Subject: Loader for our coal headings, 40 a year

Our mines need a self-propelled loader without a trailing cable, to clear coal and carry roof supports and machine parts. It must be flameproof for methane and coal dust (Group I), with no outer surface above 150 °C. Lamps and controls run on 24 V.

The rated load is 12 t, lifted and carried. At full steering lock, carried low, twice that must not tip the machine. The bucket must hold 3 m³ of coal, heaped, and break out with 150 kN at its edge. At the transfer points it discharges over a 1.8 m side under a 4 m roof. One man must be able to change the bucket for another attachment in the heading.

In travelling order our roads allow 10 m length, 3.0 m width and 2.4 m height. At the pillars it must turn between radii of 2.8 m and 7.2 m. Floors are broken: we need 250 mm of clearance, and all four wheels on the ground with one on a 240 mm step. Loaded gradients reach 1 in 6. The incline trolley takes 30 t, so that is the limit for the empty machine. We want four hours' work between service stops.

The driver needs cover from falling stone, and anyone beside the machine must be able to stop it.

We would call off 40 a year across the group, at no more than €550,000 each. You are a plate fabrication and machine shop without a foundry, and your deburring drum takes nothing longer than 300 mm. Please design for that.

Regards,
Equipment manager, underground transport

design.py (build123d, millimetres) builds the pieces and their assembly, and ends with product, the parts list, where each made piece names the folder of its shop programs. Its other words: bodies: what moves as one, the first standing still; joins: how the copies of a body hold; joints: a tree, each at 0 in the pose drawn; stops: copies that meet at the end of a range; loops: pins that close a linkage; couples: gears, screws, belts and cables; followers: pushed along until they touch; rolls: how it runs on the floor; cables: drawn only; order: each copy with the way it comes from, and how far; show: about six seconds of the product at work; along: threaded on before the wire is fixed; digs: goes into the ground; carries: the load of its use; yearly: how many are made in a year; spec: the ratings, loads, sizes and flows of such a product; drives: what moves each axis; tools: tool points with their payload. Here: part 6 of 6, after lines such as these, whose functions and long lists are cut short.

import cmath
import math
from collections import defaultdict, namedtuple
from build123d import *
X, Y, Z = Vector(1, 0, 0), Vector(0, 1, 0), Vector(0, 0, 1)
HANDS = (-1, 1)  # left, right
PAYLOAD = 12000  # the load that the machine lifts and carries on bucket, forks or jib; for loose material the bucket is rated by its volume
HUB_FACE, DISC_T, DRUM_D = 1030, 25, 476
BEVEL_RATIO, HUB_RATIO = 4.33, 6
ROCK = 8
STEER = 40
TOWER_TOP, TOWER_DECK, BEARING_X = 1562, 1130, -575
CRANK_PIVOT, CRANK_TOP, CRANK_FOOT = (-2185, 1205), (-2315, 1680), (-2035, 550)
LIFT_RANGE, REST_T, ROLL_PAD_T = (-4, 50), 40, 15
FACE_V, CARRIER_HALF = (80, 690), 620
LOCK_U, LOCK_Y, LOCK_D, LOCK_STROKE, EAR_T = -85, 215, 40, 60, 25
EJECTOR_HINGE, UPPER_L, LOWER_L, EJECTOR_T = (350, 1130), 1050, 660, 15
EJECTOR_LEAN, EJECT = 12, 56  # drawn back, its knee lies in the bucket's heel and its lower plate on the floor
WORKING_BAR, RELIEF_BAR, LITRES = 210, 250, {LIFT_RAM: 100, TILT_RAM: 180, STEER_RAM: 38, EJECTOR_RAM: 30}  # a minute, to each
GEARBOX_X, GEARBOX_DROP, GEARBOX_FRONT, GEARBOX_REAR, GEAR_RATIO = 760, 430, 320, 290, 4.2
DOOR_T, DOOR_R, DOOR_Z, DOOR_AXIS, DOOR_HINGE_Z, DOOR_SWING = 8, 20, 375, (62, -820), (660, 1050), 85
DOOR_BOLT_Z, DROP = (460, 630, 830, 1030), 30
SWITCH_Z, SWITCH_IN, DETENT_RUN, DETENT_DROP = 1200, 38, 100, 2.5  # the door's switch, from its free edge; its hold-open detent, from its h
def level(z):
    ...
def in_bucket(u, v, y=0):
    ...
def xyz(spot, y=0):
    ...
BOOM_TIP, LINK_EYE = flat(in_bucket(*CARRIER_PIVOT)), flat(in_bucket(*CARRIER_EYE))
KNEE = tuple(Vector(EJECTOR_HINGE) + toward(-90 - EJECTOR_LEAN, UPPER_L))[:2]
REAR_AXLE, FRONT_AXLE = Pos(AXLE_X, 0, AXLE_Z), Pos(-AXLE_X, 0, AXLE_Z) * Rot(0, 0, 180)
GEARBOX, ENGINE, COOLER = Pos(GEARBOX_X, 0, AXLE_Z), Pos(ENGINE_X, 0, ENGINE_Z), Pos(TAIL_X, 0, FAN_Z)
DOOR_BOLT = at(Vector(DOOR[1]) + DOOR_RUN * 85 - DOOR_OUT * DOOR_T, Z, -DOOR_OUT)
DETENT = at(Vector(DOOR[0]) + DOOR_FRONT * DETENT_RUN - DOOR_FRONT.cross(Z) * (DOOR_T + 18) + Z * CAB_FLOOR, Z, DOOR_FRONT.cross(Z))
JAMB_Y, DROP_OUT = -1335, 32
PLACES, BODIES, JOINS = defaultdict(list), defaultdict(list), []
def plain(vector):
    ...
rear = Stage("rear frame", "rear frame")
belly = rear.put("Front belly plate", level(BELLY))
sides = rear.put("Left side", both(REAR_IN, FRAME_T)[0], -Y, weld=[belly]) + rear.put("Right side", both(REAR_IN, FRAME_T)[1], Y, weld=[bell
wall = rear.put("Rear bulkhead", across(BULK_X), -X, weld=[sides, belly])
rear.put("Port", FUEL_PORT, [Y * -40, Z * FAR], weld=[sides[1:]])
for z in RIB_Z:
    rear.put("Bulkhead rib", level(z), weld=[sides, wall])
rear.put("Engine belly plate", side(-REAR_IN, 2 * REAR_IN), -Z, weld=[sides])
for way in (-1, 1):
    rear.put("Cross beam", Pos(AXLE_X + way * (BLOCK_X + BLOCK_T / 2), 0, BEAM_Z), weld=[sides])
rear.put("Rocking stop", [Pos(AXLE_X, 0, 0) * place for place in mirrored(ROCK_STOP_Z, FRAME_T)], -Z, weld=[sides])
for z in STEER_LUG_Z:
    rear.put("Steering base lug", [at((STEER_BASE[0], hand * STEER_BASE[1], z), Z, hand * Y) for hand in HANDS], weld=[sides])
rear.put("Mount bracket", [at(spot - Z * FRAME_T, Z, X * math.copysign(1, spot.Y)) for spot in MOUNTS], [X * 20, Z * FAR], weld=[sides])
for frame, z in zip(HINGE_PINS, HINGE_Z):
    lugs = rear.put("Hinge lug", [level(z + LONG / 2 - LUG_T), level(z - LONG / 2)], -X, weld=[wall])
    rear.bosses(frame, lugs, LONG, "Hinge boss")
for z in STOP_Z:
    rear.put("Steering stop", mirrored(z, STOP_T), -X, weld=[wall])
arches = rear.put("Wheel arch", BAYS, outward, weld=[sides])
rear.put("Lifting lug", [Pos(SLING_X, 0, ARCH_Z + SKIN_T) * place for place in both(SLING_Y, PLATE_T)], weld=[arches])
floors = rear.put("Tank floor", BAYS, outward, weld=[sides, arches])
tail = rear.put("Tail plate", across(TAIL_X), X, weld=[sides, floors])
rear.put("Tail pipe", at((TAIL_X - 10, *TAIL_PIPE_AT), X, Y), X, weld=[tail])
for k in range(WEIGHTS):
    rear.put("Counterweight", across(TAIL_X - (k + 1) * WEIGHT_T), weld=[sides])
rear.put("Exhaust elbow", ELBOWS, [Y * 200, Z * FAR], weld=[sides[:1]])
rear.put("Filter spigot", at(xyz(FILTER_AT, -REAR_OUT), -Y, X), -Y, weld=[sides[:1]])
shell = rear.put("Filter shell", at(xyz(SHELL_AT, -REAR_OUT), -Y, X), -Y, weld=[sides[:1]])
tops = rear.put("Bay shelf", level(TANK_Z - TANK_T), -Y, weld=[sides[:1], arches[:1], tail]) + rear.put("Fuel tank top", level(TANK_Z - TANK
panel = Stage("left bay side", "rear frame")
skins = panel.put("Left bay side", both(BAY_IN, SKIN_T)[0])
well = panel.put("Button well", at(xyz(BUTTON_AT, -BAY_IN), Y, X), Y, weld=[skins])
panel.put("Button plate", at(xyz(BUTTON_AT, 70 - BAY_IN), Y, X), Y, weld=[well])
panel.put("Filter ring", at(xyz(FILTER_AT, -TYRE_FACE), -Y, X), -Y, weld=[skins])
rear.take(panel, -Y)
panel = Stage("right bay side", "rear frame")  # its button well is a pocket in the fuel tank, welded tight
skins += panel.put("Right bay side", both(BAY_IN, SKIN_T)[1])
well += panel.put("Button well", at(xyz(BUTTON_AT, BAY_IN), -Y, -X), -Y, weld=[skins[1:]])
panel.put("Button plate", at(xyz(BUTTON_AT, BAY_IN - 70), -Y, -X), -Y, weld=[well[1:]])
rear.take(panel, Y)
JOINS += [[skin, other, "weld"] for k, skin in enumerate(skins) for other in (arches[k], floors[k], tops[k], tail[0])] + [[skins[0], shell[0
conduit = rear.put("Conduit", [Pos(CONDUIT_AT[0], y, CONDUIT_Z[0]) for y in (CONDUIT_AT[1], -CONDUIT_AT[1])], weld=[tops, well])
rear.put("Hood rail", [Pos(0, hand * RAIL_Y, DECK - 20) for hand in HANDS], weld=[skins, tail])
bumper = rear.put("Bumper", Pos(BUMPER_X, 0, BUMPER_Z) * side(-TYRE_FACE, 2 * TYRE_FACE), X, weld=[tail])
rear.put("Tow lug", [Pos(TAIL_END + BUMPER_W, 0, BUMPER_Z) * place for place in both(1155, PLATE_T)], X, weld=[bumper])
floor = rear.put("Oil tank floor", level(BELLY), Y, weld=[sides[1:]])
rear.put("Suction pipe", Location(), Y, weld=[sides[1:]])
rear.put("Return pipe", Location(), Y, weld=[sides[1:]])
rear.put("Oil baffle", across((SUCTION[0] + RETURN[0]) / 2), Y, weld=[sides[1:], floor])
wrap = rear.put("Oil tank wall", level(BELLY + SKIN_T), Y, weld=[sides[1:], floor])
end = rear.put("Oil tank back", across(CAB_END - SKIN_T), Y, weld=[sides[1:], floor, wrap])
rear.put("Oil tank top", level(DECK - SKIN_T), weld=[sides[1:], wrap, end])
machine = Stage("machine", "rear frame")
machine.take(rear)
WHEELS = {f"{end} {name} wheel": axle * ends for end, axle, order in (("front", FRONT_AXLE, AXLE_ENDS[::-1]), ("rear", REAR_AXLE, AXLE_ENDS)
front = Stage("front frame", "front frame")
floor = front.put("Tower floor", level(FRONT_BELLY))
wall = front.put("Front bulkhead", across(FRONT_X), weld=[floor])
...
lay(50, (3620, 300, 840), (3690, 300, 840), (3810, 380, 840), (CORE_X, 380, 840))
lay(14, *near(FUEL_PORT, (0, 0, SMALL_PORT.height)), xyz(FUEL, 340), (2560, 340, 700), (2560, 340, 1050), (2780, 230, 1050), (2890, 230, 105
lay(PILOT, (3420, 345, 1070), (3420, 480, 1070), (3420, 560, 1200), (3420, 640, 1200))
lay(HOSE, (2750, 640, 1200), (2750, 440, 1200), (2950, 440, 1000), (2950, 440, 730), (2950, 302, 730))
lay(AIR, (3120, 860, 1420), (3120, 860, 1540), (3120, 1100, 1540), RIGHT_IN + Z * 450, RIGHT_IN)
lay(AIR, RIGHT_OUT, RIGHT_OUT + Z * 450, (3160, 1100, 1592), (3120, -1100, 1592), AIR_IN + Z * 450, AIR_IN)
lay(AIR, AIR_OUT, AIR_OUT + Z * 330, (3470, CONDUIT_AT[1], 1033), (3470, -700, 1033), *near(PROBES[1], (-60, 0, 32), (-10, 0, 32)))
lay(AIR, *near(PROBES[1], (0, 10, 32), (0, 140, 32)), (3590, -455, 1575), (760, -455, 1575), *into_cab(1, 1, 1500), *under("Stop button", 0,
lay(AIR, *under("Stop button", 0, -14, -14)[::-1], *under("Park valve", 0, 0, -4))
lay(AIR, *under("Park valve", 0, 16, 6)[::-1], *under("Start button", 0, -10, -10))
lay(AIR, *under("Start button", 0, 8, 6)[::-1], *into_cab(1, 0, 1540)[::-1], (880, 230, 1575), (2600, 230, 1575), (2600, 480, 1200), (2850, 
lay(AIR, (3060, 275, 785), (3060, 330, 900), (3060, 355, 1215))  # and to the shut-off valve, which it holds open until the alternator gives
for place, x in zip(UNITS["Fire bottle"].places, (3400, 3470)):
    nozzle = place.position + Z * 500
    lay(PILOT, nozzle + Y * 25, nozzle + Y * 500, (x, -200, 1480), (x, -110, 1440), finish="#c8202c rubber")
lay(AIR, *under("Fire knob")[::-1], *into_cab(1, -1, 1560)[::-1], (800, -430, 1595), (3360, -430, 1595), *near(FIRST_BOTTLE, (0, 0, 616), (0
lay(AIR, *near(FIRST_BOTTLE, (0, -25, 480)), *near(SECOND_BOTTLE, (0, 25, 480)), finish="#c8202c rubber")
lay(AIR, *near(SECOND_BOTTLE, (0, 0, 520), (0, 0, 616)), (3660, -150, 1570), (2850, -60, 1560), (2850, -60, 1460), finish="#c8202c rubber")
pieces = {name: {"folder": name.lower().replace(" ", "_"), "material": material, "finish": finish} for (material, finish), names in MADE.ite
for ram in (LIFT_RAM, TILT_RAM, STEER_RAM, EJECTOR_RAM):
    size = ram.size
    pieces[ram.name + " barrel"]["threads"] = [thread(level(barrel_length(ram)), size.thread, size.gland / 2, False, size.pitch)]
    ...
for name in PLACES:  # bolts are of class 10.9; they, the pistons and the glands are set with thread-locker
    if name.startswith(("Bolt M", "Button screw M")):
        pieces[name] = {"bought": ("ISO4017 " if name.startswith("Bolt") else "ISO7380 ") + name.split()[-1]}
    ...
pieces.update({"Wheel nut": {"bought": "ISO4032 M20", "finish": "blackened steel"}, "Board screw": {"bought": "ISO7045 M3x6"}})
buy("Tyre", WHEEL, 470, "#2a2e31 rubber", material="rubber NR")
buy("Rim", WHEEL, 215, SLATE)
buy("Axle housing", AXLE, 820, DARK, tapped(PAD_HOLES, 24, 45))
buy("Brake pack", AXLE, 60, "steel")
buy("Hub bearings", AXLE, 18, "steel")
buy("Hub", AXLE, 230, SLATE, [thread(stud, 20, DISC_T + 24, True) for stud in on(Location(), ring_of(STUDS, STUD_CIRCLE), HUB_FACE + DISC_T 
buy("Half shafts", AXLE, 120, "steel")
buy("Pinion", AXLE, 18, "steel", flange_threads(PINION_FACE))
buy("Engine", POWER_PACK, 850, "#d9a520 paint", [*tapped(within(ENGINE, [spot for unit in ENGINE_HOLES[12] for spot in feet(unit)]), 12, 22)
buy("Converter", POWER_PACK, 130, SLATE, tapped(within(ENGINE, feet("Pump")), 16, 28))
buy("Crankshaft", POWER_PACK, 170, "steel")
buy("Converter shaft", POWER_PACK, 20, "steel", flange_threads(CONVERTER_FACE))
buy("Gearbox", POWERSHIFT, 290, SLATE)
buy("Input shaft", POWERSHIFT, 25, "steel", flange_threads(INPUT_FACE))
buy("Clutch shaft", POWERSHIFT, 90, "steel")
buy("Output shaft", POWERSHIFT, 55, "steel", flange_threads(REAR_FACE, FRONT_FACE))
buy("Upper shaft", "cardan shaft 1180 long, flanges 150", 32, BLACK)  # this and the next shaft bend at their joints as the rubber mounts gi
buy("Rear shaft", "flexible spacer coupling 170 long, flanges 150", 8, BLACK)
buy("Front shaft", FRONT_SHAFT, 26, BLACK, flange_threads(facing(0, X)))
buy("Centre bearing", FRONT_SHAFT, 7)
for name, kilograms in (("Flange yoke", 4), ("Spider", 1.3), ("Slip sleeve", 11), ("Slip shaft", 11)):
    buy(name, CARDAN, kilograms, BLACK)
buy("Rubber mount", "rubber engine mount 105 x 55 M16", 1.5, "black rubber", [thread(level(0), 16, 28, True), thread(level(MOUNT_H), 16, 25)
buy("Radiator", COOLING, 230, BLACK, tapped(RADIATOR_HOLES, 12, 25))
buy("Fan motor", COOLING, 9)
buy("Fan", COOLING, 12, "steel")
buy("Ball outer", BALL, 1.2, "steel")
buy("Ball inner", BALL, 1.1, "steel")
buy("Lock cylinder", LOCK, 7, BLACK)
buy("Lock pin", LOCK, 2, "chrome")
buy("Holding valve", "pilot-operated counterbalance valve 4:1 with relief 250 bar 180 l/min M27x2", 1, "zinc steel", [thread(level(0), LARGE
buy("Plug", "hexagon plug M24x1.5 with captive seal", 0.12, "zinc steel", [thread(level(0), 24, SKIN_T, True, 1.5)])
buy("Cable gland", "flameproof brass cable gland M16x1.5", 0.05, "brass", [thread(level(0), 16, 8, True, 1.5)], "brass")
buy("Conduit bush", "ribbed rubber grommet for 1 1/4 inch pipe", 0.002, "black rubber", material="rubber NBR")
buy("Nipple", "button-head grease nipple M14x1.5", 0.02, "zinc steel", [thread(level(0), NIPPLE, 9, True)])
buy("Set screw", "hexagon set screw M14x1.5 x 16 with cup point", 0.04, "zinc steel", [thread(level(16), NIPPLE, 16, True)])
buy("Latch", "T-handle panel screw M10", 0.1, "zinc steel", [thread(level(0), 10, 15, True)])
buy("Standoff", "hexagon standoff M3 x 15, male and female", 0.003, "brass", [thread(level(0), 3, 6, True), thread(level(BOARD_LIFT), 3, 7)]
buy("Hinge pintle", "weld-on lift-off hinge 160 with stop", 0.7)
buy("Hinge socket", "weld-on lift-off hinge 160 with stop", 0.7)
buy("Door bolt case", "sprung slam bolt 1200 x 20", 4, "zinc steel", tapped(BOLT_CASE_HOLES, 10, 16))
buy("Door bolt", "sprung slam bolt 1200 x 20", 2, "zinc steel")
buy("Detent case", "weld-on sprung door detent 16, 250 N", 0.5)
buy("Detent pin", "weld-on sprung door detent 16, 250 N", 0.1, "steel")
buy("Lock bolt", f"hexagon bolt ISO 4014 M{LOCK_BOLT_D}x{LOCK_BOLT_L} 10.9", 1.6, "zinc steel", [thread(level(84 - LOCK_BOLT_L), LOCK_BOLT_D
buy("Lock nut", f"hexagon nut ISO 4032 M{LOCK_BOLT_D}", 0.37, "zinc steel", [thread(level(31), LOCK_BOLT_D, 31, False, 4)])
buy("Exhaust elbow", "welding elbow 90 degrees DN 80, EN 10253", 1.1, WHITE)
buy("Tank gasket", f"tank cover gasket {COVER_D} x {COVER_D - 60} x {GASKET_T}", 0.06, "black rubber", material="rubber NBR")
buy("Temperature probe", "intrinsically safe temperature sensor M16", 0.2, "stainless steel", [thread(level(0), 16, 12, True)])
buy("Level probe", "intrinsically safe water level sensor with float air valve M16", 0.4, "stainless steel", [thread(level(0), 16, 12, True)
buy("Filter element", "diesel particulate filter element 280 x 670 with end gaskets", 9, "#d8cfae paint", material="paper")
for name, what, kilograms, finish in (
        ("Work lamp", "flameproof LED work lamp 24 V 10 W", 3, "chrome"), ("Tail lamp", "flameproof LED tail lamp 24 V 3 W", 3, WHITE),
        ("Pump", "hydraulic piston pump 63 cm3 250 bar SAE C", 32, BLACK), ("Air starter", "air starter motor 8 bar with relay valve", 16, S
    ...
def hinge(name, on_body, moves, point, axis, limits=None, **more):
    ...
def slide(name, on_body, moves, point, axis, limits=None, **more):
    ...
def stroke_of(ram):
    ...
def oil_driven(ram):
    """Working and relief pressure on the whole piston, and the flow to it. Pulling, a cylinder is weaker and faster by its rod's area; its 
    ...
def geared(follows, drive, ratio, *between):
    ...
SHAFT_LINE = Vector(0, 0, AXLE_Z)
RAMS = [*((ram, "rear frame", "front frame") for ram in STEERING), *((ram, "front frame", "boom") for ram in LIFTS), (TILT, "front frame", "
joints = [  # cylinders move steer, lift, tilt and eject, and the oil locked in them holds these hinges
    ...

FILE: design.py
    hinge("tilt", "boom", "carrier", xyz(BOOM_TIP), Y),  # no full turn: its cylinder ends it, at 0 and -84 with the boom down, at -30 and -119 with the boom up
    hinge("bellcrank", "boom", "bellcrank", xyz(CRANK_PIVOT), Y),  # like the link, the spiders and the cylinders' swings, it turns only as far as its loop takes it
    hinge("link", "bellcrank", "link", xyz(CRANK_FOOT), Y),
    hinge("eject", "carrier", "upper ejector", in_bucket(*EJECTOR_HINGE), Y, (0, EJECT), after={"lift": 20, "tilt stroke": -260}, holds_by="load"),
    hinge("ejector knee", "upper ejector", "lower ejector", in_bucket(*KNEE), Y, (-85, 2)),
    *(slide(name + " lock", "carrier", name + " lock pin", in_bucket(LOCK_U, FACE_V[0], hand * LOCK_Y), UPRIGHT, (0, LOCK_STROKE)) for name, hand in zip(("left", "right"), HANDS)),
    *(hinge(name, "front frame" if name.startswith("front") else "cradle", name, (frame * level(HUB_FACE)).position, -Y) for name, frame in WHEELS.items()),
    hinge("front half shafts", "front frame", "front half shafts", FRONT_AXLE.position, -Y),
    hinge("rear half shafts", "cradle", "rear half shafts", REAR_AXLE.position, -Y),
    hinge("front shaft", "front frame", "front shaft", SHAFT_LINE + X * BEARING_X, X),
    hinge("output shaft", "rear frame", "output shaft", GEARBOX.position, X),
    hinge("clutch shaft", "rear frame", "clutch shaft", GEARBOX.position + Z * GEARBOX_DROP / 2, X),
    hinge("input shaft", "rear frame", "input shaft", GEARBOX.position + Z * GEARBOX_DROP, X),
    hinge("crankshaft", "rear frame", "crankshaft", ENGINE.position + X * 500, X),
    hinge("rear spider", "output shaft", "rear spider", REAR_JOINT.position, Y),
    hinge("slip sleeve", "rear spider", "slip sleeve", REAR_JOINT.position, Z),
    slide("slip", "slip sleeve", "slip shaft", SHAFT_LINE, X, (-10, 55)),
    hinge("front spider", "slip shaft", "front spider", FRONT_JOINT.position, Z),
    hinge("fan", "rear frame", "fan", COOLER.position - X * 370, X),
    hinge("door", "rear frame", "door", Vector(*DOOR_AXIS, DOOR_HINGE_Z[0]), -Z, (0, DOOR_SWING), after={"door bolt": DROP}, lifts_off=True, holds_by=["Door bolt-1", "Cab floor-1"]),
    slide("door bolt", "door", "door bolt", (DOOR_BOLT * Pos(DROP_OUT, 0, 700)).position, Z, (0, DROP), holds_by="hand"),
    slide("door detent", "door", "door detent", DETENT.position + Z * 20, Z, (-DETENT_DROP, 0.5)),

    *(joint for ram, host, _ in RAMS for joint in (hinge(ram.name + " swing", host, ram.name + " barrel", ram.base, ram.axis),
                                                   slide(ram.name + " stroke", ram.name + " barrel", ram.name + " rod", ram.base, ram.along, stroke_of(ram)))),
]

product = {
    "name": "Flameproof underground mining loader, 12 t",
    "yearly": 40,
    "pieces": pieces,
    "bodies": dict(BODIES),
    "joins": JOINS,
    "joints": joints,
    "stops": [{"joint": "steer", "at": STEER, "between": ["Steering stop-1", "Steering stop-6"]}, {"joint": "steer", "at": -STEER, "between": ["Steering stop-2", "Steering stop-5"]},
              {"joint": "rock", "at": ROCK, "between": ["Axle housing-2", "Rocking stop-2"]}, {"joint": "rock", "at": -ROCK, "between": ["Axle housing-2", "Rocking stop-1"]},
              {"joint": "lift", "at": LIFT_RANGE[1], "between": ["Piston 160-1", "Gland 160-1"]}, {"joint": "lift", "at": LIFT_RANGE[0], "between": ["Arm side-1", "Boom rest-1"]},
              {"joint": "eject", "at": 0, "between": ["Piston 100-3", "Cap 100-3"]},
              {"joint": "door", "at": DOOR_SWING, "between": ["Hinge socket-1", "Door post-1"]}, {"joint": "door", "at": 0, "between": ["Door-1", "Door stop-1"]}],
    "loops": [*({"between": [ram.name + " rod", end], "at": plain(ram.end), "axis": plain(ram.axis)} for ram, _, end in RAMS),
              {"between": ["link", "carrier"], "at": plain(xyz(LINK_EYE)), "axis": plain(Y)},
              *({"between": ["front spider", "front shaft"], "at": plain(FRONT_JOINT.position + Y * hand * 50), "axis": plain(Y)} for hand in HANDS)],
    "followers": [{"joint": "ejector knee", "between": ["Knee rod-1", "Bucket floor-1", "Lip-1"], "toward": -1}, {"joint": "door detent", "between": ["Detent pin-1", "Cab floor-1"], "toward": -1}],
    "couples": [
        geared("input shaft", "crankshaft", -1, "Converter shaft-1", "Crankshaft-1"),  # the converter slips, and doubles the torque at stall
        geared("clutch shaft", "input shaft", -round(GEAR_RATIO**-0.5, 4), "Clutch shaft-1", "Input shaft-1"),  # first gear forward of the four each way
        geared("output shaft", "clutch shaft", -round(GEAR_RATIO**-0.5, 4), "Output shaft-1", "Clutch shaft-1"),
        geared("front half shafts", "front shaft", round(1 / BEVEL_RATIO, 4), "Half shafts-1", "Pinion-1"),  # each axle has a differential, drawn locked
        geared("rear half shafts", "output shaft", round(1 / BEVEL_RATIO, 4), "Half shafts-2", "Pinion-2"),
        *(geared(name, name.split()[0] + " half shafts", round(1 / HUB_RATIO, 4), f"Hub-{k + 1}", f"Half shafts-{k // 2 + 1}") for k, name in enumerate(WHEELS)),
    ],
    "rolls": {"along": [-1, 0, 0], "wheels": [[name, f"Tyre-{k + 1}"] for k, name in enumerate(WHEELS)], "driven_by": "rear left wheel"},
    "drives": [
        *(oil_driven(ram) for ram, *_ in RAMS),
        *({"joint": name + " lock", "by": [f"Lock cylinder-{k + 1}", f"Lock pin-{k + 1}"], "rated": 12000, "peak": 15000, "speed": 60} for k, name in enumerate(("left", "right"))),
        {"joint": "crankshaft", "by": ["Engine-1", "Crankshaft-1"], "rated": 740, "peak": 1000, "speed": 13200, "brake": True},  # the brakes sit in the four hubs
        {"joint": "fan", "by": ["Fan motor-1", "Fan-1"], "rated": 40, "peak": 60, "speed": 10800},
    ],
    "tools": [{"on": "Bucket floor-1", "at": plain(in_bucket(700, 450)), "payload_kg": PAYLOAD}],
    "digs": ["Lip-1", "Bucket floor-1", "Bucket side-1", "Bucket side-2", "Side cutter-1", "Side cutter-2"],
    # Supply: the flameproof alternator, 24 V 20 A, to socket J5 of the shutdown board; fuse F1, 6 A; the cab's stop button (J2) and the two outer ones (J8), all in series, which cut every output.
    # Rails: 24 V after the buttons, 3.8 A; 5 V from the step-down converter U1 (60 V in), 0.1 A, for the controller U2; 24 V 0.4 A through F2 to the isolator (J9). The engine starts on air.
    # No intrinsically safe circuit touches the board. The bought isolator feeds each at 12 V on a blue lead of its own: methane sensor, display, coolant and exhaust temperature, water level.
    # It reports them on a data pair, and its trip contact turns on Q4, the high side of both solenoids. Their low sides are Q1 and Q2, which U2 drives and reads back.
    # Q1 holds the air and fuel valve open (J6, 12 W); while the engine is cranked, the starting signal does. Q2 lets the park valve release the brakes (J1, 12 W), through the door switch.
    # Without current the engine stops, the springs brake and the park valve drops out: the brakes stay on until the driver pulls it again.
    # Q3 feeds the front lamps (J3, 20 W), the canopy lamps (J4, 20 W) and the rear and tail lamps (J7, 26 W). Each socket is coded to its plug, and each lead has an earthed screen.
    # Oil: two pumps, 2 x 135 l/min, 250 bar, feed the main valve; piloted from the cab, it drives each cylinder. The fan motor's valve and the accumulators' charging valve hang on the left pump.
    # A hose is drawn as its line alone, without its end fittings, clamps and filters; the exhaust pipe without its water jacket; the pivots without their dust seals
    "cables": CABLES,
    "order": machine.steps,
    "show": [{"move": {"lift": -3.5, "tilt stroke": -161, "eject": 0}, "seconds": 0.7},  # bucket flat on the floor
             {"move": {"crankshaft": -7200, "lift": -3.5, "tilt stroke": -161, "eject": 0}, "seconds": 1, "steady": True},  # into the heap
             {"move": {"lift": 6, "tilt stroke": -10, "eject": 0}, "seconds": 0.7},  # break out
             {"move": {"crankshaft": 0, "lift": 6, "tilt stroke": -10, "eject": 0}, "seconds": 1, "steady": True},  # back away
             {"move": {"steer": 32, "lift": 48, "tilt stroke": -60, "eject": 0}, "seconds": 1.4},  # swing to the truck and lift
             {"move": {"steer": 32, "lift": 48, "tilt stroke": -362, "eject": 0}, "seconds": 0.9},  # tip
             {"move": {"steer": 32, "lift": 48, "tilt stroke": -362, "eject": EJECT}, "seconds": 0.7}],  # push the rest out
    "carries": [{"on": ["Bucket floor-1"], "newtons": round(9.81 * PAYLOAD)}, {"on": ["Seat-1"], "newtons": 1200}],
    "spec": {"grams": 25_000_000,
             "size": [9030, None, 2130], "volts": 24,
             "loads": [{"in": ram.barrel, "bar": RELIEF_BAR} for ram, *_ in RAMS]},
}
